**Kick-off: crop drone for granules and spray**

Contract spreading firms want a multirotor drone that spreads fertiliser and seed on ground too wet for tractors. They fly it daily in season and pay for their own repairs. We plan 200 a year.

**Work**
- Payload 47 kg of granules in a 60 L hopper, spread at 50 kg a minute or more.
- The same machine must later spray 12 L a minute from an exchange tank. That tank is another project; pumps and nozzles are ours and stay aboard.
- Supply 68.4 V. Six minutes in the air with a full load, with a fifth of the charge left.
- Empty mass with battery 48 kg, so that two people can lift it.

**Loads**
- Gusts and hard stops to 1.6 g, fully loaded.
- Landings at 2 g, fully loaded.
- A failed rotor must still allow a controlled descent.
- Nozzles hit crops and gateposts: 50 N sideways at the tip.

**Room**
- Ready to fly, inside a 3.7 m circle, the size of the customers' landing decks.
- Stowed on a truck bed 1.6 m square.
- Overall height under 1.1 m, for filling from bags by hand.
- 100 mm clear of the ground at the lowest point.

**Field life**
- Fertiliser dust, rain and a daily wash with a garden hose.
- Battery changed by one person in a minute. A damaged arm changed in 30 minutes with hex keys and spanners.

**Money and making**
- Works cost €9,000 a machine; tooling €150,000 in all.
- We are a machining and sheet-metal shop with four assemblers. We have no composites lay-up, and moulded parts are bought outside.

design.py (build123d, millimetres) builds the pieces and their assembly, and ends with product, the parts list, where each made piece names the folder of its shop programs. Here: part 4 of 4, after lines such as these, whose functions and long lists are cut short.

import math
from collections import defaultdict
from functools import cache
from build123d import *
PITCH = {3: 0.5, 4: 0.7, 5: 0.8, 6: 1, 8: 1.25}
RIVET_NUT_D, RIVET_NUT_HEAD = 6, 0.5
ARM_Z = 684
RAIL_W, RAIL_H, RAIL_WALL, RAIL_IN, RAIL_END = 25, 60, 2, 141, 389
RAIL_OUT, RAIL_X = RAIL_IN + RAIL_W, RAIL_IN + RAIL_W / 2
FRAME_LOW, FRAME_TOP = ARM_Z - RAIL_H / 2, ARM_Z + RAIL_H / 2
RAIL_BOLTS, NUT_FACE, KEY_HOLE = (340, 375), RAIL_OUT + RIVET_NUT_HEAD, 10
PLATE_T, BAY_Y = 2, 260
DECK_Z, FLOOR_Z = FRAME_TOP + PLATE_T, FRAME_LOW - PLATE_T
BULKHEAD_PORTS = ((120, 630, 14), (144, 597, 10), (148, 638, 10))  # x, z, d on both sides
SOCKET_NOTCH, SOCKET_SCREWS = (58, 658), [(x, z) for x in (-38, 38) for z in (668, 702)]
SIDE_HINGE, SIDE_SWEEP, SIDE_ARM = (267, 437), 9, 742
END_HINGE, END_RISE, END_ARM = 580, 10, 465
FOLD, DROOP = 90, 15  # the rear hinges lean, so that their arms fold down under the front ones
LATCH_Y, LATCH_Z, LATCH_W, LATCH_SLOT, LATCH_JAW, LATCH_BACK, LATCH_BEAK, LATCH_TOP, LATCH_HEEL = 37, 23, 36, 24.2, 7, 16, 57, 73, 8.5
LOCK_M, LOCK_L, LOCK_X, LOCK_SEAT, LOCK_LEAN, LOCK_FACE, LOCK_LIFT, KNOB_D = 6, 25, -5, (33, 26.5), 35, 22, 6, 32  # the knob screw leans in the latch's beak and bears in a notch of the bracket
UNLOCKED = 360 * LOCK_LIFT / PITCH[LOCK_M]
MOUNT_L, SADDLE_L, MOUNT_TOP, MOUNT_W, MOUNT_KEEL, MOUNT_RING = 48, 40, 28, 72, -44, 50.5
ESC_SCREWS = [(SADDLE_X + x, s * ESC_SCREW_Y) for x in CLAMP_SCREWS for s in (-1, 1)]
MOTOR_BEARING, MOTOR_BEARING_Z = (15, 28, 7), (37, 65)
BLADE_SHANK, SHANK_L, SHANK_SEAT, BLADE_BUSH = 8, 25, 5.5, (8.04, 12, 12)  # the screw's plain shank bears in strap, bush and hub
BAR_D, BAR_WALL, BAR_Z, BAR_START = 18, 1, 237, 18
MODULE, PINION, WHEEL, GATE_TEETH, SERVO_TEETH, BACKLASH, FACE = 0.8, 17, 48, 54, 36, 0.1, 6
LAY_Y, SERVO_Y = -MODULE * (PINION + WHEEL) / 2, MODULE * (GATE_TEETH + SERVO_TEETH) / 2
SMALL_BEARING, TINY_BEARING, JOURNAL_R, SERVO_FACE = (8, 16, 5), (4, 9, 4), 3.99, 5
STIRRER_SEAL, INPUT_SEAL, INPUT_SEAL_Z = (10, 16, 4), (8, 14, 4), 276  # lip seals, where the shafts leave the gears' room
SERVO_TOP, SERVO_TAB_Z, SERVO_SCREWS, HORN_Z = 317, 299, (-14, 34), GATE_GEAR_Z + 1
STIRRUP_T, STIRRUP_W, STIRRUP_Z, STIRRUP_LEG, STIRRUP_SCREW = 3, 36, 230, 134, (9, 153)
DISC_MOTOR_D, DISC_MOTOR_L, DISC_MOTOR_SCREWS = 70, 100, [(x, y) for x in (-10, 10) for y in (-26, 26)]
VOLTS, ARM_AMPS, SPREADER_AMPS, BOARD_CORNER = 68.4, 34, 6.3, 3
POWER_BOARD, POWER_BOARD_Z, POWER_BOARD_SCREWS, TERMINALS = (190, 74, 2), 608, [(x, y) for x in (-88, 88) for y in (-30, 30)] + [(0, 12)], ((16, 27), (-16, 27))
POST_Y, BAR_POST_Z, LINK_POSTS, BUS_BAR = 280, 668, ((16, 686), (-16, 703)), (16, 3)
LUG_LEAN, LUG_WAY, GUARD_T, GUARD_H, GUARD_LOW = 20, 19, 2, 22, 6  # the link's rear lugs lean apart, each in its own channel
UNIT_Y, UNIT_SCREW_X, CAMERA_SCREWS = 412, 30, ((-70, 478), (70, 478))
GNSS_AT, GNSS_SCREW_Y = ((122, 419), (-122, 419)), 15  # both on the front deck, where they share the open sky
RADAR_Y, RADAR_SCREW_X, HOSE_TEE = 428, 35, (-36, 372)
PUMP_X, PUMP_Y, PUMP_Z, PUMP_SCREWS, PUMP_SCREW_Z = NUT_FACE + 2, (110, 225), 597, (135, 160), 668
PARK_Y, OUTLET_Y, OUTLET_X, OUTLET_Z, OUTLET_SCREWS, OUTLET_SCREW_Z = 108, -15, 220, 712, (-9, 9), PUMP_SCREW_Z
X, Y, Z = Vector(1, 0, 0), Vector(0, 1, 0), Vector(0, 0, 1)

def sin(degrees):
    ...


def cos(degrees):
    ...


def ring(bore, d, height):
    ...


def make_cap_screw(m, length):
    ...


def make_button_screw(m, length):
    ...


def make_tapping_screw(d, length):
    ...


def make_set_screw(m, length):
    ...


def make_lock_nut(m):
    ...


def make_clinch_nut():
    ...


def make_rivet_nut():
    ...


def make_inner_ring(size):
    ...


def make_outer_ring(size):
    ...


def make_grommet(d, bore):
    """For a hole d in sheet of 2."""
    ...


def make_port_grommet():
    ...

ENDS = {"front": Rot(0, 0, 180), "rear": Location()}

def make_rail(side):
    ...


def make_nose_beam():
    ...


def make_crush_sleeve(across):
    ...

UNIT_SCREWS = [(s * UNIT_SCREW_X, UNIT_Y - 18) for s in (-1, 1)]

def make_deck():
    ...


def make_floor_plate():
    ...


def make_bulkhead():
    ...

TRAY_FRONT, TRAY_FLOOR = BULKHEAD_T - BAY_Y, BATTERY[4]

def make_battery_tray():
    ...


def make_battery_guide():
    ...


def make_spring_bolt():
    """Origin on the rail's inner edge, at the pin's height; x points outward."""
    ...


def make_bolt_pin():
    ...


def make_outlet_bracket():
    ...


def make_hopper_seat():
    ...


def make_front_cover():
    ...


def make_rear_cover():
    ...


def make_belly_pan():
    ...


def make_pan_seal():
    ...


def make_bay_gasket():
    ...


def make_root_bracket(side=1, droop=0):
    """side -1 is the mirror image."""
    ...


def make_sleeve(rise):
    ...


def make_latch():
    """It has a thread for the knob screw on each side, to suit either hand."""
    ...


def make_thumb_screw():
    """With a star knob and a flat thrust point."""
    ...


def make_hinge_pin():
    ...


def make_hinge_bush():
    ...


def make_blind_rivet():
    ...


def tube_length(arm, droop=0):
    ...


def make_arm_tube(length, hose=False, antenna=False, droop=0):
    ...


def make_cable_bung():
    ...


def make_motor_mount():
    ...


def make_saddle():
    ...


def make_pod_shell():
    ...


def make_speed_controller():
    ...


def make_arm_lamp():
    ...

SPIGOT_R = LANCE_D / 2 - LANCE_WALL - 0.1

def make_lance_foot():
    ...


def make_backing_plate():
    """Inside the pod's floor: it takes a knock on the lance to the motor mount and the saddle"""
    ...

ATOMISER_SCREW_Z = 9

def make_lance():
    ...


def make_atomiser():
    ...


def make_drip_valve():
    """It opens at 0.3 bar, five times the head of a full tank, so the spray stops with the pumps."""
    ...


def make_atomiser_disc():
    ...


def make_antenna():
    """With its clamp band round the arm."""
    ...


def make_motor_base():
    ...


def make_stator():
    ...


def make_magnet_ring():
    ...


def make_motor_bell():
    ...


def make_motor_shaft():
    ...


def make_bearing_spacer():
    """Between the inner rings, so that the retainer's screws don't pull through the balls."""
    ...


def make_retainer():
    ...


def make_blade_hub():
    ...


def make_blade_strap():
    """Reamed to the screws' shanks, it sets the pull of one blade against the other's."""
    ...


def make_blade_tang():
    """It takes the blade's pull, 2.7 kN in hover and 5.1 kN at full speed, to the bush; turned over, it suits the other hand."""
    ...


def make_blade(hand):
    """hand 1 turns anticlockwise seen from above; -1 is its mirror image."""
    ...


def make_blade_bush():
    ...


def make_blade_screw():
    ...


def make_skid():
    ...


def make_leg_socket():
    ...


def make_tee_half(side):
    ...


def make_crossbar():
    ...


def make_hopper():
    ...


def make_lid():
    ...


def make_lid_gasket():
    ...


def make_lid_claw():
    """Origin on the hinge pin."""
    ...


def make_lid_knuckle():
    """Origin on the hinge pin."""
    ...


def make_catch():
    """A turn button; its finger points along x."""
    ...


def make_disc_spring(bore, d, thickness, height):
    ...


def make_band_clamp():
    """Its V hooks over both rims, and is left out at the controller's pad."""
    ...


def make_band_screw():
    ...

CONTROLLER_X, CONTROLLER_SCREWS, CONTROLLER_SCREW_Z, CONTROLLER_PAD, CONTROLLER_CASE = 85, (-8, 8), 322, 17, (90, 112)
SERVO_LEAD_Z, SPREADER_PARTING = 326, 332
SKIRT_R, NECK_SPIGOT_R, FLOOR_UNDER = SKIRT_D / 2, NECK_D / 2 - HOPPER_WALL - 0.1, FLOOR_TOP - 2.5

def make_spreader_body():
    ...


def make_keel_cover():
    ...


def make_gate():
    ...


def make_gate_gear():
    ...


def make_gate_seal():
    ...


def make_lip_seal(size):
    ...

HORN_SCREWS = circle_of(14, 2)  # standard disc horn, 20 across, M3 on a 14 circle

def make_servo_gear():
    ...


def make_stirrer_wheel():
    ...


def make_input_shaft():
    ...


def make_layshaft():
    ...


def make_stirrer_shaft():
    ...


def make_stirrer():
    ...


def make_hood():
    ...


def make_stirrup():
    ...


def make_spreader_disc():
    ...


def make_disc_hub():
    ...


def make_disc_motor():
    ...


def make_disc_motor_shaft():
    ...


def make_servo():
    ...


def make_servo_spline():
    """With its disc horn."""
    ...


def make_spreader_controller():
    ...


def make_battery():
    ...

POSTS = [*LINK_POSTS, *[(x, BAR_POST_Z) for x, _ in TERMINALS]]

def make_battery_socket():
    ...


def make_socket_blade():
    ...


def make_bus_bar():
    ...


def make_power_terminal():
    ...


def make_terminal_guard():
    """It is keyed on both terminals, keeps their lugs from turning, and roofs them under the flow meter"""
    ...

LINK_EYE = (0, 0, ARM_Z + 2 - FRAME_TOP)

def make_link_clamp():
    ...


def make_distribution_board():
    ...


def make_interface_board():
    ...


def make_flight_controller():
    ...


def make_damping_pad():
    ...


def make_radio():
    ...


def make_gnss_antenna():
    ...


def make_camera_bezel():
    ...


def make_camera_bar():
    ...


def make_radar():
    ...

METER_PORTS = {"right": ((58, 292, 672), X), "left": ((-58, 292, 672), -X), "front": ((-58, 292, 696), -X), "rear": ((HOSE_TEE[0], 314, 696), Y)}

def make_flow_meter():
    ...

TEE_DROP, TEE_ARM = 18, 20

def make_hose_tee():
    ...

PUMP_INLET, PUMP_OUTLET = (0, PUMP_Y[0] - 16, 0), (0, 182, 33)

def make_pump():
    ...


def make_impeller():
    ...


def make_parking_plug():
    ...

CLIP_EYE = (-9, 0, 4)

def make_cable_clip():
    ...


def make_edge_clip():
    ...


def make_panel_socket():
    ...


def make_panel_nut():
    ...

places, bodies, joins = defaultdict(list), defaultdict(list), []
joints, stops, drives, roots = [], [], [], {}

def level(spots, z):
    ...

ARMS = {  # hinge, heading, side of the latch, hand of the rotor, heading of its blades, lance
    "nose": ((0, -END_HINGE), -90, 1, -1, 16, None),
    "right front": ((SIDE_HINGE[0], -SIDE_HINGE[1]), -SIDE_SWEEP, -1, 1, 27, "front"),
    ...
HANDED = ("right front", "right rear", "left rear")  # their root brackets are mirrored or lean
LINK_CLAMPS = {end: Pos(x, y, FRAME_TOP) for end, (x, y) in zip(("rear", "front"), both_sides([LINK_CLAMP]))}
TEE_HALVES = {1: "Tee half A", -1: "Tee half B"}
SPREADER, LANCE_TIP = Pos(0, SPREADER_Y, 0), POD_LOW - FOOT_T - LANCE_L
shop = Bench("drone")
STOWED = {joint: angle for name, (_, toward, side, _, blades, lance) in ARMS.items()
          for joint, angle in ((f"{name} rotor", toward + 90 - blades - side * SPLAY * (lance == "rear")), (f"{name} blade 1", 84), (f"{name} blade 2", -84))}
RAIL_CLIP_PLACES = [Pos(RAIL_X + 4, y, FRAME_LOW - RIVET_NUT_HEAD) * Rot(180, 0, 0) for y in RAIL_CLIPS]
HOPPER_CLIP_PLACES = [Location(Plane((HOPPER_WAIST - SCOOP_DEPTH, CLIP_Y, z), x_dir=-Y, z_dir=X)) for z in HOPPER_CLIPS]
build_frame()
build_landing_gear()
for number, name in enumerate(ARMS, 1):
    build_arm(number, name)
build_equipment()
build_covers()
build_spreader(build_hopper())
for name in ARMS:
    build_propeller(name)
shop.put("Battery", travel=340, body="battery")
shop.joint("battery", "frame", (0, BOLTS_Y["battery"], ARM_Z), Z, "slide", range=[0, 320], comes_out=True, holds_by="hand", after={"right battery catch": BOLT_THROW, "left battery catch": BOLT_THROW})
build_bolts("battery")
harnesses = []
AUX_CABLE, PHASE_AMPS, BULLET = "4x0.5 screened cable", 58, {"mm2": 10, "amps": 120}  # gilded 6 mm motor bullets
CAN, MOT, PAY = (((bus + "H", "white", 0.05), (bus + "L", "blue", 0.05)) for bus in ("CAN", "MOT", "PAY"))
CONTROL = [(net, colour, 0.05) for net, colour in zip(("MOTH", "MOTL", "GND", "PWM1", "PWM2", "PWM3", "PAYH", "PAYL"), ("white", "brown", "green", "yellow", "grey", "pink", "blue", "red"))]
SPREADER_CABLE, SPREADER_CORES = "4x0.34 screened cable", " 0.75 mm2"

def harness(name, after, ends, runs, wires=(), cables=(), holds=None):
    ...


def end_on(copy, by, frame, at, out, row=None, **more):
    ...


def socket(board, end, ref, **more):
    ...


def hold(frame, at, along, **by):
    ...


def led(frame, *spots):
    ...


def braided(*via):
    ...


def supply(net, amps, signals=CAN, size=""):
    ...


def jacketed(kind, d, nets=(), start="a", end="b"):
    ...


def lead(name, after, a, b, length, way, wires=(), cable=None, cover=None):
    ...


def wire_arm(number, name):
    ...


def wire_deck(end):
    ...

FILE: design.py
def wire_frame():
    world, after = Location(), "@rear deck"
    ends = {}
    for k, (pole, (x, z), (across, up)) in enumerate(zip(("plus", "minus"), LINK_POSTS, TERMINALS)):
        ends[f"front {pole}"] = end_on("Battery socket-1", "ring M6", world, (x, -POST_Y, z), X, -Y)
        ends[f"rear {pole}"] = end_on(f"Power terminal-{3 + k}", "ring M6", world, (-across, POST_Y, POWER_BOARD_Z + up), X * math.copysign(sin(LUG_LEAN), -across) - Z * cos(LUG_LEAN), Y)
    clamps = {f"{end} clamp": hold(turn * LINK_CLAMPS[end], LINK_EYE, X, by=f"Link clamp-{n}") for n, (end, turn) in enumerate(ENDS.items(), 1)}
    harness("link", after, ends,
            [["front plus", 50, "front"], ["front minus", 83, "front"], braided("front", 54, "front clamp"), braided("front clamp", 675, *[(RAIL_X, y, ARM_Z) for y in (-270, -125, 0, 125, 270)], "rear clamp"),
             braided("rear clamp", 81, "rear"), ["rear", 150, (10, 332, 610), (-24, 305, 602), "rear plus"], ["rear", 96, (32, 302, 603), "rear minus"]],
            [["VBAT", "front plus.1", "rear plus.1", "AWG4 silicone red", 112], ["GND", "front minus.1", "rear minus.1", "AWG4 silicone black", 112]],
            holds={"front": hold(world, (72, -301, 690), (0.92, -0.38, -0.1)), "rear": hold(world, (66, 328, 640), (-0.55, 0.1, -0.8)), **clamps})
    controller = lambda y, plug: end_on("Flight controller-1", plug, world, (-38, -UNIT_Y - y, DECK_Z + 14), -X, Y, keyed="label with the lead's name")
    aft = lambda z: [(-75, -370, 742), (-94, -324, 742), (-100, -300, 715), (-125, -290, z), *[(-RAIL_X, y, z) for y in (-250, -125, 0, 125, 250)], (-128, 292, z)]
    control = jacketed("4x2x0.14 screened data cable", 4.4, CONTROL)
    lead("front control", after, controller(-16, "JST GH 8"), socket("Distribution", "front", "J11"), 335,
         [(-66, -370, 738), (-88, -326, 742), (-95, -302, 715), (-85, -318, 665), (-50, -332, 612), (-28, -310, 582)], cable=control)
    lead("rear control", after, controller(0, "JST GH 8"), socket("Distribution", "rear", "J11", fitted_in_place=True), 1070, [*aft(687), (-70, 330, 660), (0, 345, 610), (24, 315, 582)], cable=control)
    lead("second supply", after, socket("Interface", "rear", "J2"), controller(16, "JST GH 4"), 1060, [(15, 325, 768), (-70, 305, 762), (-98, 296, 718), *aft(697)[::-1]],
         cable=jacketed("2x2x0.14 screened data cable", 4, supply("+12V_A", 0.5)))
    lead("battery data", after, socket("Distribution", "front", "J9"), end_on("Battery socket-1", "JST XA 3", world, (-16, 4 - POST_Y, 686), -Y, X), 170, [(-76, -318, 615), (-40, -318, 676)],
         [[net, f"a.{k + 1}", f"b.{k}", f"AWG24 {colour}", amps] for k, (net, colour, amps) in enumerate((("GND", "black", 0.05), *PAY), 1)], cover="twisted")
    lead("video", after, end_on("Camera bar-1", "JST GH 5", world, (85, 7 - CAMERA_SCREWS[0][1], DECK_Z + 13), Y, X), end_on("Radio-1", "JST GH 5", world, (-40, UNIT_Y + 10, DECK_Z + 10), -X, Y), 1198,
         [(70, -452, 745), (-40, -450, 745), (-70, -380, 745), (-92, -320, 742), (-100, -300, 715), (-125, -290, 693), *[(-RAIL_X, y, 691) for y in (-250, -125, 0, 125, 250)],
          (-128, 288, 694), (-103, 295, 715), (-108, 315, 742), (-100, 390, 730)], cable=jacketed("2x2x0.14 screened data cable", 4, [(net, colour, 0.05) for net, colour in (("TXP", "orange"), ("TXN", "white"), ("RXP", "green"), ("RXN", "brown"))]))
    feed = jacketed("black PU hose 8x5", 8)
    meter = lambda port: end_on("Flow meter-1", "fitting", world, *METER_PORTS[port])
    tee = lambda n, end: end_on(f"Hose tee-{n}", "fitting", ENDS[end], (HOSE_TEE[0], HOSE_TEE[1] - TEE_ARM, FRAME_TOP - TEE_DROP), -Y)
    lead("rear feed hose", after, meter("rear"), tee(2, "rear"), 38, [], cable=feed)
    lead("front feed hose", after, meter("front"), tee(1, "front"), 890, [(-100, 291, 688), (-135, 285, 679), (-RAIL_X, 245, 678), (-RAIL_X, 0, 678), (-RAIL_X, -245, 678), (-130, -300, 680), (-20, -325, 694)], cable=feed)
    for n, s, name, ref in ((1, 1, "right", "J9"), (2, -1, "left", "J8")):
        pump, place = f"Pump-{n}", Pos(s * PUMP_X, 0, PUMP_Z)
        (hose_x, hose_z, _), (lead_x, lead_z, _), _ = BULKHEAD_PORTS
        lead(f"{name} pump", pump, socket("Distribution", "rear", ref, fitted_in_place=True), end_on(pump, "lead", place, (-18 * s, PUMP_Y[1], 0), Y), 205,
             [(110 * s, 335, lead_z), (lead_x * s, 290, lead_z), (lead_x * s, BAY_Y, lead_z)], cable=jacketed(AUX_CABLE, 5.4, supply(f"AUX{4 - n}", 1.8, PAY)))
        lead(f"{name} delivery hose", pump, end_on(pump, "fitting", place, PUMP_OUTLET, Y), meter(name), 200, [(144 * s, 218, hose_z), (hose_x * s, BAY_Y, hose_z), (112 * s, 292, 652)], cable=feed)
        lead(f"{name} suction hose", f"Parking plug-{n}", end_on(pump, "fitting", place, PUMP_INLET, -Y), end_on(f"Parking plug-{n}", "fitting", world, (s * (NUT_FACE + 6), PARK_Y - 15, PUMP_SCREW_Z), -Y), 125,
             [(s * PUMP_X, 54, 632)], cable=jacketed("black PU hose 10x7", 10))
    x, z, _ = BULKHEAD_PORTS[2]
    harness("spreader outlet", "Panel nut-1", {"a": socket("Distribution", "rear", "J10", fitted_in_place=True), "b": end_on("Panel socket-1", "lead", world, (OUTLET_X, OUTLET_Y, OUTLET_Z - 10), -Z)},
            [["a", 220, (112, 338, 625), (x, 290, z), (x, BAY_Y, z), "c2", 157, "c1", 150, (175, 0, 652), "b"]], cables=[jacketed(SPREADER_CABLE, 5.4, supply("AUX4", SPREADER_AMPS, PAY, SPREADER_CORES))],
            holds={f"c{k}": hold(place, CLIP_EYE, Y, by=f"Cable clip-{k}") for k, place in enumerate(RAIL_CLIP_PLACES, 1)})


def wire_spreader():
    box, middle = "Spreader controller-1", sum(CONTROLLER_CASE) / 2
    harness("spreader lead", "@spreader", {"a": end_on("Panel socket-1", "M12 power 4", Location(), (OUTLET_X, OUTLET_Y, OUTLET_Z + 13), Z), "b": end_on(box, "lead", SPREADER, (CONTROLLER_CASE[1], 19, 350), X)},
            [["a", 395, (OUTLET_X, 40, 808), (217, 104, 760), (208, 82, 698), (175, 25, 655), "c3", 82, "c4", 197, (143, 44, 485), (148, 44, 400), "b"]], cables=[jacketed(SPREADER_CABLE, 5.4, supply("AUX4", SPREADER_AMPS, PAY, SPREADER_CORES))],
            holds={f"c{k}": hold(place, CLIP_EYE, Y, by=f"Cable clip-{k}") for k, place in enumerate(HOPPER_CLIP_PLACES, 3)})
    lead("gate servo", "@keel", end_on("Gate servo-1", "lead", SPREADER, (0, SERVO_Y + 30, SERVO_LEAD_Z), Y), end_on(box, "M8 3", SPREADER, (middle, 28, 327), Y, fitted_in_place=True), 160,
         led(SPREADER, (0, SKIRT_R + 2, SERVO_LEAD_Z), (35, 108, 326), (85, 90, 326)), cable=jacketed("3x0.25 cable", 3.8, supply("+7V4", 2, [("GATE", "white", 0.01)])))
    harness("disc motor", "@disc drive", {"a": end_on("Disc motor-1", "lead", SPREADER, (0, -DISC_MOTOR_D / 2, STIRRUP_Z - 12), -Y), "b": end_on(box, "M12 power 4", SPREADER, (middle, -28, 327), -Y)},
            [["a", 73, "tie", 270, *led(SPREADER, (0, -160, 236), (4, -172, 272), (42, -145, 305), (90, -112, 324)), "b"]], cables=[jacketed("4x0.34 cable", 5, supply("DISC", 6, [("SPEED", "white", 0.01), ("TACHO", "blue", 0.01)], SPREADER_CORES))],
            holds={"tie": hold(SPREADER, (0, -105, STIRRUP_Z - 2.6), Y, tie="Stirrup-1")})


wire_frame()
wire_spreader()
for end in ENDS:
    wire_deck(end)
for number, name in enumerate(ARMS, 1):
    wire_arm(number, name)


# Pieces

def made(name, material, finish, **more):
    return {name: {"folder": name.lower().replace(" ", "_"), "material": material, "finish": finish, **more}}


def bought(name, what, finish, material=None, grams=None, **more):
    return {name: {"bought": what, "finish": finish, **({"material": material} if material else {}), **({"grams": grams} if grams else {}), **more}}


def threads(m, spots, way, depth, male=False, pitch=None):
    return [{"male": male, "d": m, "pitch": pitch or PITCH[m], "from": Vector(p), "to": Vector(p) + way * depth} for p in spots]


ALLOY, SHEET_ALLOY, STAINLESS, NYLON = "aluminium 6061-T6", "aluminium 5052-H32", "stainless steel 304", "PA6-GF30"
ANODISED, BLACK, ORANGE, RUBBER = "#1c1e24 anodised", "#17181c plastic", "#f47a14 plastic", "black rubber"
STANDARDS = {"Cap screw": "ISO4762", "Terminal screw": "ISO4762", "Button screw": "ISO7380", "Set screw": "ISO4026", "Tapping screw": "TAPPING", "Lock nut": "ISO10511"}
ATOMISER = "centrifugal atomiser, sealed brushless motor with driver, 40-80 V 60 W, 12000 rpm"
PUMP = "impeller pump, brushless motor with CAN driver, FKM seals, 40-80 V 120 W, 7 L/min at 3 bar"
DISC_MOTOR = "sealed brushless motor with 4:1 planetary gear and driver, 40-80 V 360 W, 2.7 N m, 1250 rpm"
MOTOR = "frameless outrunner motor 9224: wound stator of 36 slots, rotor ring of 42 magnets, 75 rpm/V, 80 V 2600 W, 6000 W peak"
SERVO = "waterproof low-profile servo with position feedback and disc horn, 7.4 V, 3.5 N m at stall, 180 degrees"
SOCKET = "battery socket with two floating blades, 100 V 300 A (500 A for 10 s), three data contacts and four M6 posts"
SPRING_BOLT = "flanged indexing plunger with rest position, stainless pin 8 x 14, spring 10 to 25 N"
BAND = "V-band clamp 174 of 0.8 strip, with a long self-locking wing screw"
CAMERA = "sealed pilot camera with two floodlights and a rubber bezel, 12 V 6 W"

pieces = {}
for name in ("Right rail", "Left rail", "Nose beam", "Deck", "Floor plate", "Root bracket", *[f"{name.capitalize()} bracket" for name in HANDED], "Side sleeve", "End sleeve",
             "Motor mount", "Saddle", "Motor base", "Motor bell", "Blade hub", "Blade strap",
             "Lance foot", "Lance", "Skid", "Leg socket", "Crossbar", "Disc hub", "Backing plate"):
    pieces |= made(name, ALLOY, ANODISED)
for name in ("Bulkhead", "Battery tray", "Outlet bracket", "Stirrup"):
    pieces |= made(name, SHEET_ALLOY, ANODISED)
for name in ("Blade CW", "Blade CCW", "Pod shell", *TEE_HALVES.values(), "Spreader body", "Keel cover", "Spreader disc", "Catch"):  # the blades are glass-filled nylon
    pieces |= made(name, NYLON, BLACK)
for name in ("Lid claw", "Lid knuckle", "Terminal guard"):
    pieces |= made(name, "PA12", BLACK)
for name, finish in (("Front cover", ORANGE), ("Rear cover", ORANGE), ("Belly pan", BLACK), ("Lid", BLACK), ("Hood", BLACK)):
    pieces |= made(name, "ASA", finish)
for name in ("Gate", "Stirrer", "Shaft retainer"):
    pieces |= made(name, STAINLESS, "stainless steel")
for name in ("Long crush sleeve", "Short crush sleeve", "Bearing spacer"):
    pieces |= made(name, ALLOY, "aluminium")
for name in ("Layshaft", "Stirrer wheel"):
    pieces |= made(name, "alloy steel 42CrMo4", "blackened steel")
for name in ("Input shaft", "Hinge pin", "Motor shaft"):
    pieces |= made(name, "stainless steel 420", "stainless steel")
for name in ("Gate gear", "Stirrer shaft"):
    pieces |= made(name, "stainless steel 303", "stainless steel")
for name in ("Bay gasket", "Pan seal", "Lid gasket", "Damping pad"):
    pieces |= made(name, "foam", RUBBER)
for name in ("Distribution board", "Interface board"):  # lacquered against damp after their test
    pieces |= made(name, "FR4", "green plastic")
for name in places:
    kind, _, size = name.rpartition(" ")
    if kind in STANDARDS:
        pieces |= bought(name, f"{STANDARDS[kind]} {size}", "stainless steel")
    elif name.endswith(("inner ring", "outer ring")):
        pieces |= bought(name, f"BEARING {name.split()[1]}", "stainless steel", "stainless steel 420")  # 2RS
    elif name.startswith("Grommet"):
        pieces |= bought(name, f"membrane grommet for a hole of {name.split()[1]} in sheet of 2", RUBBER, "rubber EPDM")
    elif name.endswith("arm tube"):
        length = round(tube_length(END_ARM if name.startswith("End") else SIDE_ARM, DROOP * ("rear" in name)))
        pieces |= bought(name, f"roll-wrapped carbon fibre tube 45 x 41 x {length}, drilled for the {kind.lower()}", "#1a1e2a plastic", "carbon fibre", round(0.41 * length))
for piece in (
        made("Latch", ALLOY, "#f47a14 anodised"),
        made("Side latch", ALLOY, ANODISED, folder="latch"),
        made("Servo gear", "brass C360", "brass"),
        made("Blade tang", "aluminium 7075-T6", ANODISED),
        made("Hopper", "HDPE", "#ece9e4 plastic"),
        made("Hopper seat", "rubber EPDM", RUBBER),
        made("Battery guide", "acetal (POM)", BLACK),
        made("Bus bar", "copper", "tin"),
        bought("Clinch nut", "CLINCH M4", "stainless steel"),
        bought("Standoff M3", "STANDOFF M3x10", "stainless steel"),
        bought("Standoff M4", "STANDOFF M4x10", "stainless steel"),
        bought("Disc spring", "disc spring DIN 2093 B 8 x 4.2 x 0.3, 100 N at 0.4 high", "stainless steel", "stainless steel 301", flexible=True),
        bought("Blade spring", "disc spring DIN 2093 A 16 x 8.2 x 0.9, 950 N at 1.0 high", "stainless steel", "stainless steel 301", flexible=True),
        bought("Blade bush", "bronze plain bush ISO 4379 8 x 12 x 12", "bronze", "phosphor bronze"),
        bought("Gate seal", "ORING 31x1.5", RUBBER),
        bought("Stirrer seal", "shaft lip seal 10 x 16 x 4", RUBBER, "rubber FKM"),
        bought("Input seal", "shaft lip seal 8 x 14 x 4", RUBBER, "rubber FKM"),
        bought("Port grommet", "oblong grommet for a hole of 62 x 34 in sheet of 2", RUBBER, "rubber EPDM"),
        bought("Spring bolt", SPRING_BOLT, ANODISED, "aluminium", 26),
        bought("Bolt pin", SPRING_BOLT, BLACK, STAINLESS, 24),
        bought("Rivet nut", "blind rivet nut M4, flat head", "stainless steel", STAINLESS, threads=threads(4, [(0, 0, RIVET_NUT_HEAD)], -Z, 10.5)),
        bought("Blind rivet", "blind rivet ISO 15983 5 x 10", "stainless steel", STAINLESS),
        bought("Blade screw", "shoulder screw ISO 7379 8 x 25, M6, class 12.9, zinc flake", "zinc steel", "alloy steel 42CrMo4", threads=threads(6, [(0, 0, -SHANK_L)], -Z, 11, True)),
        bought("Thumb screw", "star knob screw M6 x 25 with a locking patch, knob 32, stainless shank", BLACK, STAINLESS, 16, threads=threads(LOCK_M, [(0, 0, 0)], -Z, LOCK_L, True)),
        bought("Hinge spring", "disc spring DIN 2093 18 x 8.2 x 0.8, 750 N at 0.95 high", "stainless steel", "stainless steel 301", flexible=True),
        bought("Wave washer", "DIN137 M5", "stainless steel"),
        bought("Hinge bush", "flanged polymer plain bush 10 x 12 x 15", BLACK, "acetal (POM)"),
        bought("Latch spacer", "nylon spacer 5.3 x 10 x 11.6", BLACK, "PA6"),
        bought("Thrust washer", "polymer thrust washer 8 x 30 x 1", BLACK, "acetal (POM)"),
        bought("Cable bung", "split sponge rubber cable bung 43 x 12 x 8", RUBBER, "foam", 3),
        bought("Bar grip", "rubber sleeve 17.5 x 26 x 40", RUBBER, "rubber EPDM"),
        bought("Cable clip", "nylon cable clip 5.6 that reopens by hand", BLACK, "PA6"),
        bought("Link clamp", "hinged nylon stand-off cable clamp 17, M4", BLACK, "PA6", threads=threads(4, [(0, 0, 0)], -Z, 10)),
        bought("Edge clip", "nylon edge clip for sheet of 2, with its cable tie", BLACK, "PA6"),
        bought("Band clamp", BAND, "blackened steel", "stainless steel 301", flexible=True),
        bought("Band screw", BAND, "blackened steel", STAINLESS, 45),
        bought("Stator", MOTOR, "copper", "electrical steel M270-35A", 560),
        bought("Magnet ring", MOTOR, "#1c1e24 paint", "steel", 250),
        bought("Speed controller", "potted sensorless speed controller in a finned case, 80 V 80 A, 150 A peak, PWM and CAN, fused lamp and nozzle outlets", ANODISED, "aluminium", 250,
               threads=threads(4, level(ESC_SCREWS, MOUNT_TOP), Z, 8)),
        bought("Arm lamp", "LED navigation lamp 12 V 1 W for a 41 bore", "#d5f0c8 plastic", "PC", 16),
        bought("Atomiser", ATOMISER, BLACK, "PA6-GF30", 210, threads=[t for s in (-1, 1) for t in threads(3, [(0, s * SPIGOT_R, ATOMISER_SCREW_Z)], Y * -s, SPIGOT_R - 4)]),
        bought("Drip valve", "anti-drip check valve, 6 stem to 6 push-in, FKM seat, opens at 0.3 bar", BLACK, "acetal (POM)", 6),
        bought("Atomiser disc", ATOMISER, BLACK, "acetal (POM)", 20),
        bought("Link antenna", "2.4 GHz dipole antenna with a 45 tube clip", BLACK, "ABS", 35),
        bought("Pump", PUMP, BLACK, "PA6-GF30", 320),
        bought("Pump impeller", PUMP, BLACK, "PA6-GF30", 8),
        bought("Parking plug", "hose parking plug 8", BLACK, "PA6"),
        bought("Flow meter", "two-channel ultrasonic flow meter, 12 V 1 W, CAN", BLACK, "PA6-GF30", 120, threads=threads(4, [(x, BAY_Y, z) for x, z in SOCKET_SCREWS], Y, 10)),
        bought("Hose tee", "push-in tee 8 to 6 and 6, with a foot", BLACK, "acetal (POM)", 10, threads=threads(3, [(0, 0, 0)], -Z, 8)),
        bought("Disc motor", DISC_MOTOR, ANODISED, "aluminium", 850, threads=threads(4, level(DISC_MOTOR_SCREWS, 0), -Z, 9)),
        bought("Disc motor shaft", DISC_MOTOR, "stainless steel", STAINLESS, 20),
        bought("Gate servo", SERVO, BLACK, "PA6-GF30", 58),
        bought("Servo spline", SERVO, "stainless steel", STAINLESS, 12, threads=threads(3, level(HORN_SCREWS, HORN_Z), -Z, 4.3)),
        bought("Spreader controller", "potted spreader controller, 40-80 V, CAN, with 7.4 V servo supply; it tells an empty hopper by the disc motor's current", BLACK, "PA6-GF30", 70,
               threads=threads(4, [(CONTROLLER_X, y, CONTROLLER_SCREW_Z) for y in CONTROLLER_SCREWS], X, 8)),
        bought("Battery", "lithium battery pack 18S 68.4 V 30 Ah with fuse, protection, CAN report of charge, cells and heat, and a push button that switches its output", "#3a362e plastic", "PC-ABS", 13300),
        bought("Socket blade", SOCKET, "copper", "copper"),
        bought("Battery socket", SOCKET, BLACK, "PBT-GF30", 160,
               threads=threads(6, [(x, -POST_Y, z) for x, z in POSTS], Y, 12) + threads(4, [(x, TRAY_FRONT, z) for x, z in SOCKET_SCREWS], Y, 10)),
        bought("Power terminal", "board power terminal M6, 250 A", "tin", "brass", threads=threads(6, [(0, 0, 10)], -Z, 10)),
        bought("Panel socket", "M12 power panel socket, 4 poles, S-coded, 630 V 12 A, IP67", BLACK, "brass", 18, threads=threads(16, [(0, 0, 0)], -Z, 10, True, 1.5)),
        bought("Panel nut", "lock nut M16 x 1.5 of the panel socket", BLACK, "brass", threads=threads(16, [(0, 0, 0)], Z, 3, False, 1.5)),
        bought("Flight controller", "flight controller with three inertial sensors and barometer, two inlets of 12 V 5 W, six PWM outputs, three isolated CAN ports", "dark grey paint", "aluminium", 90),
        bought("Radio", "control and video radio 2.4 GHz, 12 V 6 W", "dark grey paint", "aluminium", 100, threads=threads(3, [(x, y - UNIT_Y, 0) for x, y in UNIT_SCREWS], Z, 8)),
        bought("RTK antenna", "RTK satellite antenna with receiver and compass, 12 V 1 W, CAN", "white plastic", "ABS", 60, threads=threads(3, [(0, s * GNSS_SCREW_Y, 0) for s in (-1, 1)], Z, 8)),
        bought("Camera bezel", CAMERA, RUBBER, "rubber EPDM"),
        bought("Camera bar", CAMERA, BLACK, "PC", 90, threads=threads(3, [(x, 0, 0) for x, _ in CAMERA_SCREWS], Z, 8)),
        bought("Radar", "obstacle and terrain radar 1-30 m, 12 V 3 W, CAN", "dark grey plastic", "PC", 130, threads=threads(4, [(s * RADAR_SCREW_X, 0, 0) for s in (-1, 1)], -Z, 10))):
    pieces |= piece


def copies(name, piece):
    return [place * piece for place in places[name]]


def at_work(turns, gate):
    rotors = {f"{name} rotor": 720 * turns * arm[3] for name, arm in ARMS.items()}
    others = ["disc", "right pump", "left pump", *[f"{name} atomiser" for name, arm in ARMS.items() if arm[5]]]
    return {**rotors, **dict.fromkeys(others, 720 * turns), "gate": gate}


def folding(joint, angle, lances=("rear", "front", None)):
    return {f"{name} {joint}": angle for name, arm in ARMS.items() if arm[5] in lances}


RUN_DOWN = {joint: angle + STOWED.get(joint, 0) for joint, angle in at_work(5, -90).items()}
BLADES_IN = {joint: angle for joint, angle in STOWED.items() if "blade" in joint}


if __name__ == "__main__":
    assembly = Compound(children=[
        *copies("Right rail", make_rail(1)),  # Right rail
        *copies("Floor plate", make_floor_plate()),  # Floor plate
        *copies("Left rail", make_rail(-1)),  # Left rail
        *copies("Short crush sleeve", make_crush_sleeve(RAIL_W)),  # Short crush sleeve
        *copies("Long crush sleeve", make_crush_sleeve(RAIL_H)),  # Long crush sleeve
        *copies("Root bracket", make_root_bracket()),  # Root bracket
        *copies("Right front bracket", make_root_bracket(-1)),  # Right front bracket
        *copies("Right rear bracket", make_root_bracket(1, DROOP)),  # Right rear bracket
        *copies("Left rear bracket", make_root_bracket(-1, DROOP)),  # Left rear bracket
        *copies("Nose beam", make_nose_beam()),  # Nose beam
        *copies("Bulkhead", make_bulkhead()),  # Bulkhead
        *copies("Distribution board", make_distribution_board()),  # Distribution board
        *copies("Bus bar", make_bus_bar()),  # Bus bar
        *copies("Terminal guard", make_terminal_guard()),  # Terminal guard
        *copies("Deck", make_deck()),  # Deck
        *copies("Interface board", make_interface_board()),  # Interface board
        *copies("Damping pad", make_damping_pad()),  # Damping pad
        *copies("Battery tray", make_battery_tray()),  # Battery tray
        *copies("Battery guide", make_battery_guide()),  # Battery guide
        *copies("Hopper seat", make_hopper_seat()),  # Hopper seat
        *copies("Skid", make_skid()),  # Skid
        *copies("Leg socket", make_leg_socket()),  # Leg socket
        *copies("Tee half B", make_tee_half(-1)),  # Tee half B
        *copies("Tee half A", make_tee_half(1)),  # Tee half A
        *copies("Crossbar", make_crossbar()),  # Crossbar
        *copies("End sleeve", make_sleeve(END_RISE)),  # End sleeve
        *copies("Saddle", make_saddle()),  # Saddle
        *copies("Motor mount", make_motor_mount()),  # Motor mount
        *copies("Motor base", make_motor_base()),  # Motor base
        *copies("Bearing spacer", make_bearing_spacer()),  # Bearing spacer
        *copies("Motor bell", make_motor_bell()),  # Motor bell
        *copies("Motor shaft", make_motor_shaft()),  # Motor shaft
        *copies("Shaft retainer", make_retainer()),  # Shaft retainer
        *copies("Pod shell", make_pod_shell()),  # Pod shell
        *copies("Hinge pin", make_hinge_pin()),  # Hinge pin
        *copies("Latch", make_latch()),  # Latch
        *copies("Side latch", make_latch()),  # Side latch
        *copies("Side sleeve", make_sleeve(0)),  # Side sleeve
        *copies("Lance foot", make_lance_foot()),  # Lance foot
        *copies("Backing plate", make_backing_plate()),  # Backing plate
        *copies("Lance", make_lance()),  # Lance
        *copies("Outlet bracket", make_outlet_bracket()),  # Outlet bracket
        *copies("Bay gasket", make_bay_gasket()),  # Bay gasket
        *copies("Pan seal", make_pan_seal()),  # Pan seal
        *copies("Belly pan", make_belly_pan()),  # Belly pan
        *copies("Front cover", make_front_cover()),  # Front cover
        *copies("Rear cover", make_rear_cover()),  # Rear cover
        *copies("Hopper", make_hopper()),  # Hopper
        *copies("Lid claw", make_lid_claw()),  # Lid claw
        *copies("Lid", make_lid()),  # Lid
        *copies("Lid gasket", make_lid_gasket()),  # Lid gasket
        *copies("Lid knuckle", make_lid_knuckle()),  # Lid knuckle
        *copies("Catch", make_catch()),  # Catch
        *copies("Spreader body", make_spreader_body()),  # Spreader body
        *copies("Gate gear", make_gate_gear()),  # Gate gear
        *copies("Stirrer shaft", make_stirrer_shaft()),  # Stirrer shaft
        *copies("Stirrer wheel", make_stirrer_wheel()),  # Stirrer wheel
        *copies("Gate", make_gate()),  # Gate
        *copies("Stirrer", make_stirrer()),  # Stirrer
        *copies("Keel cover", make_keel_cover()),  # Keel cover
        *copies("Input shaft", make_input_shaft()),  # Input shaft
        *copies("Layshaft", make_layshaft()),  # Layshaft
        *copies("Servo gear", make_servo_gear()),  # Servo gear
        *copies("Hood", make_hood()),  # Hood
        *copies("Stirrup", make_stirrup()),  # Stirrup
        *copies("Disc hub", make_disc_hub()),  # Disc hub
        *copies("Spreader disc", make_spreader_disc()),  # Spreader disc
        *copies("Blade hub", make_blade_hub()),  # Blade hub
        *copies("Blade tang", make_blade_tang()),  # Blade tang
        *copies("Blade CW", make_blade(-1)),  # Blade CW
        *copies("Blade strap", make_blade_strap()),  # Blade strap
        *copies("Blade CCW", make_blade(1)),  # Blade CCW
        *copies("Clinch nut", make_clinch_nut()),  # Clinch nut
        *copies("Edge clip", make_edge_clip()),  # Edge clip
        *copies("Link clamp", make_link_clamp()),  # Link clamp
        *copies("Radar", make_radar()),  # Radar
        *copies("Rivet nut", make_rivet_nut()),  # Rivet nut
        *copies("Standoff M4", ring(4, 7.1, 10)),  # Standoff M4
        *copies("Power terminal", make_power_terminal()),  # Power terminal
        *copies("Battery socket", make_battery_socket()),  # Battery socket
        *copies("Socket blade", make_socket_blade()),  # Socket blade
        *copies("Grommet 14 mm", make_grommet(14, 9)),  # Grommet 14 mm
        *copies("Grommet 10 mm", make_grommet(10, 6.5)),  # Grommet 10 mm
        *copies("Standoff M3", ring(3, 4.2, 10)),  # Standoff M3
        *copies("Grommet 24 mm", make_grommet(24, 20)),  # Grommet 24 mm
        *copies("Hose tee", make_hose_tee()),  # Hose tee
        *copies("RTK antenna", make_gnss_antenna()),  # RTK antenna
        *copies("Flight controller", make_flight_controller()),  # Flight controller
        *copies("Camera bar", make_camera_bar()),  # Camera bar
        *copies("Camera bezel", make_camera_bezel()),  # Camera bezel
        *copies("Flow meter", make_flow_meter()),  # Flow meter
        *copies("Radio", make_radio()),  # Radio
        *copies("Bar grip", ring(BAR_D - 0.5, 26, 40)),  # Bar grip
        *copies("Hinge bush", make_hinge_bush()),  # Hinge bush
        *copies("End arm tube", make_arm_tube(END_ARM)),  # End arm tube
        *copies("Cable bung", make_cable_bung()),  # Cable bung
        *copies("Blind rivet", make_blind_rivet()),  # Blind rivet
        *copies("Bearing 6902 outer ring", make_outer_ring(MOTOR_BEARING)),  # Bearing 6902 outer ring
        *copies("Bearing 6902 inner ring", make_inner_ring(MOTOR_BEARING)),  # Bearing 6902 inner ring
        *copies("Stator", make_stator()),  # Stator
        *copies("Magnet ring", make_magnet_ring()),  # Magnet ring
        *copies("Speed controller", make_speed_controller()),  # Speed controller
        *copies("Arm lamp", make_arm_lamp()),  # Arm lamp
        *copies("Latch spacer", ring(5.3, 10, LATCH_SLOT / 2 - 0.5)),  # Latch spacer
        *copies("Wave washer", ring(5.3, 10, 0.5)),  # Wave washer
        *copies("Hinge spring", make_disc_spring(8.2, 18, 0.8, 1.3)),  # Hinge spring
        *copies("Thumb screw", make_thumb_screw()),  # Thumb screw
        *copies("Front arm tube", make_arm_tube(SIDE_ARM, hose=True)),  # Front arm tube
        *copies("Atomiser", make_atomiser()),  # Atomiser
        *copies("Drip valve", make_drip_valve()),  # Drip valve
        *copies("Atomiser disc", make_atomiser_disc()),  # Atomiser disc
        *copies("Right rear arm tube", make_arm_tube(SIDE_ARM, hose=True, antenna=True, droop=DROOP)),  # Right rear arm tube
        *copies("Left rear arm tube", make_arm_tube(SIDE_ARM, hose=True, antenna=True, droop=-DROOP)),  # Left rear arm tube
        *copies("Link antenna", make_antenna()),  # Link antenna
        *copies("Cable clip", make_cable_clip()),  # Cable clip
        *copies("Pump", make_pump()),  # Pump
        *copies("Pump impeller", make_impeller()),  # Pump impeller
        *copies("Parking plug", make_parking_plug()),  # Parking plug
        *copies("Panel socket", make_panel_socket()),  # Panel socket
        *copies("Panel nut", make_panel_nut()),  # Panel nut
        *copies("Disc spring", make_disc_spring(4.2, 8, 0.3, 0.55)),  # Disc spring
        *copies("Spreader controller", make_spreader_controller()),  # Spreader controller
        *copies("Bearing 684 outer ring", make_outer_ring(TINY_BEARING)),  # Bearing 684 outer ring
        *copies("Bearing 684 inner ring", make_inner_ring(TINY_BEARING)),  # Bearing 684 inner ring
        *copies("Gate seal", make_gate_seal()),  # Gate seal
        *copies("Stirrer seal", make_lip_seal(STIRRER_SEAL)),  # Stirrer seal
        *copies("Input seal", make_lip_seal(INPUT_SEAL)),  # Input seal
        *copies("Port grommet", make_port_grommet()),  # Port grommet
        *copies("Spring bolt", make_spring_bolt()),  # Spring bolt
        *copies("Bolt pin", make_bolt_pin()),  # Bolt pin
        *copies("Bearing 688 outer ring", make_outer_ring(SMALL_BEARING)),  # Bearing 688 outer ring
        *copies("Bearing 688 inner ring", make_inner_ring(SMALL_BEARING)),  # Bearing 688 inner ring
        *copies("Gate servo", make_servo()),  # Gate servo
        *copies("Servo spline", make_servo_spline()),  # Servo spline
        *copies("Disc motor", make_disc_motor()),  # Disc motor
        *copies("Disc motor shaft", make_disc_motor_shaft()),  # Disc motor shaft
        *copies("Band clamp", make_band_clamp()),  # Band clamp
        *copies("Band screw", make_band_screw()),  # Band screw
        *copies("Thrust washer", ring(8.2, 30, 1)),  # Thrust washer
        *copies("Blade bush", make_blade_bush()),  # Blade bush
        *copies("Blade spring", make_disc_spring(8.2, 16, 0.9, 1.25)),  # Blade spring
        *copies("Blade screw", make_blade_screw()),  # Blade screw
        *copies("Battery", make_battery()),  # Battery
        *copies("Button screw M3x8", make_button_screw(3, 8)),  # Button screw M3x8
        *copies("Button screw M4x10", make_button_screw(4, 10)),  # Button screw M4x10
        *copies("Button screw M4x12", make_button_screw(4, 12)),  # Button screw M4x12
        *copies("Button screw M4x16", make_button_screw(4, 16)),  # Button screw M4x16
        *copies("Button screw M4x20", make_button_screw(4, 20)),  # Button screw M4x20
        *copies("Button screw M4x25", make_button_screw(4, 25)),  # Button screw M4x25
        *copies("Button screw M4x8", make_button_screw(4, 8)),  # Button screw M4x8
        *copies("Button screw M5x12", make_button_screw(5, 12)),  # Button screw M5x12
        *copies("Button screw M6x12", make_button_screw(6, 12)),  # Button screw M6x12
        *copies("Cap screw M3x8", make_cap_screw(3, 8)),  # Cap screw M3x8
        *copies("Cap screw M4x12", make_cap_screw(4, 12)),  # Cap screw M4x12
        *copies("Cap screw M4x35", make_cap_screw(4, 35)),  # Cap screw M4x35
        *copies("Cap screw M4x45", make_cap_screw(4, 45)),  # Cap screw M4x45
        *copies("Cap screw M4x80", make_cap_screw(4, 80)),  # Cap screw M4x80
        *copies("Cap screw M5x12", make_cap_screw(5, 12)),  # Cap screw M5x12
        *copies("Cap screw M5x45", make_cap_screw(5, 45)),  # Cap screw M5x45
        *copies("Cap screw M5x75", make_cap_screw(5, 75)),  # Cap screw M5x75
        *copies("Lock nut M4", make_lock_nut(4)),  # Lock nut M4
        *copies("Lock nut M5", make_lock_nut(5)),  # Lock nut M5
        *copies("Lock nut M6", make_lock_nut(6)),  # Lock nut M6
        *copies("Lock nut M8", make_lock_nut(8)),  # Lock nut M8
        *copies("Set screw M4x6", make_set_screw(4, 6)),  # Set screw M4x6
        *copies("Set screw M5x8", make_set_screw(5, 8)),  # Set screw M5x8
        *copies("Tapping screw 2.9x9.5", make_tapping_screw(2.9, 9.5)),  # Tapping screw 2.9x9.5
        *copies("Tapping screw 3.5x13", make_tapping_screw(3.5, 13)),  # Tapping screw 3.5x13
        *copies("Terminal screw M6x10", make_cap_screw(6, 10)),  # Terminal screw M6x10
    ])
    product = {
        "name": "Agricultural hexacopter with granule spreader and spray lances",
        "yearly": 200,
        "pieces": pieces,
        "bodies": bodies,
        "joins": joins,
        "joints": joints,
        "stops": stops,
        "couples": [{"follows": "layshaft", "drive": "disc", "ratio": -PINION / WHEEL, "between": ["Stirrer wheel-2", "Input shaft-1"]},
                    {"follows": "stirrer", "drive": "layshaft", "ratio": -PINION / WHEEL, "between": ["Stirrer wheel-1", "Layshaft-1"]},
                    {"follows": "servo", "drive": "gate", "ratio": -GATE_TEETH / SERVO_TEETH, "between": ["Servo gear-1", "Gate gear-1"]}],
        "drives": drives,
        "tools": [{"on": "Hopper-1", "at": (0, 85, ARM_Z), "payload_kg": 47}],  # the middle of the granules
        "balances": True,
        "harnesses": harnesses,
        "order": shop.steps,
        "show": [{"move": {"gate": -90, "lid catch": 90}, "seconds": 0.3}, {"move": {"lid": 120}, "seconds": 0.5}, {"move": {"lid": 0}, "seconds": 0.4},
                 {"move": {**at_work(1, 0), "lid catch": 0}, "seconds": 0.8}, {"move": at_work(4, 0), "seconds": 2.5, "steady": True}, {"move": RUN_DOWN, "seconds": 0.8},
                 {"move": {**BLADES_IN, **folding("lock", UNLOCKED)}, "seconds": 0.5}, {"move": folding("latch", 90), "seconds": 0.3},
                 *[{"move": folding("arm", FOLD, [lance]), "seconds": 0.6} for lance in ("rear", "front", None)]],
        "spec": {"grams": 48000, "size": [None, None, 968], "volts": VOLTS,
                 "flows": [{"of": "water", "bar": 3, "in": (s * PUMP_X, PUMP_INLET[1] + 2, PUMP_Z), "out": (s * PUMP_X, PUMP_OUTLET[1] - 2, PUMP_Z + PUMP_OUTLET[2]), "bore": 4} for s in (-1, 1)]},
    }
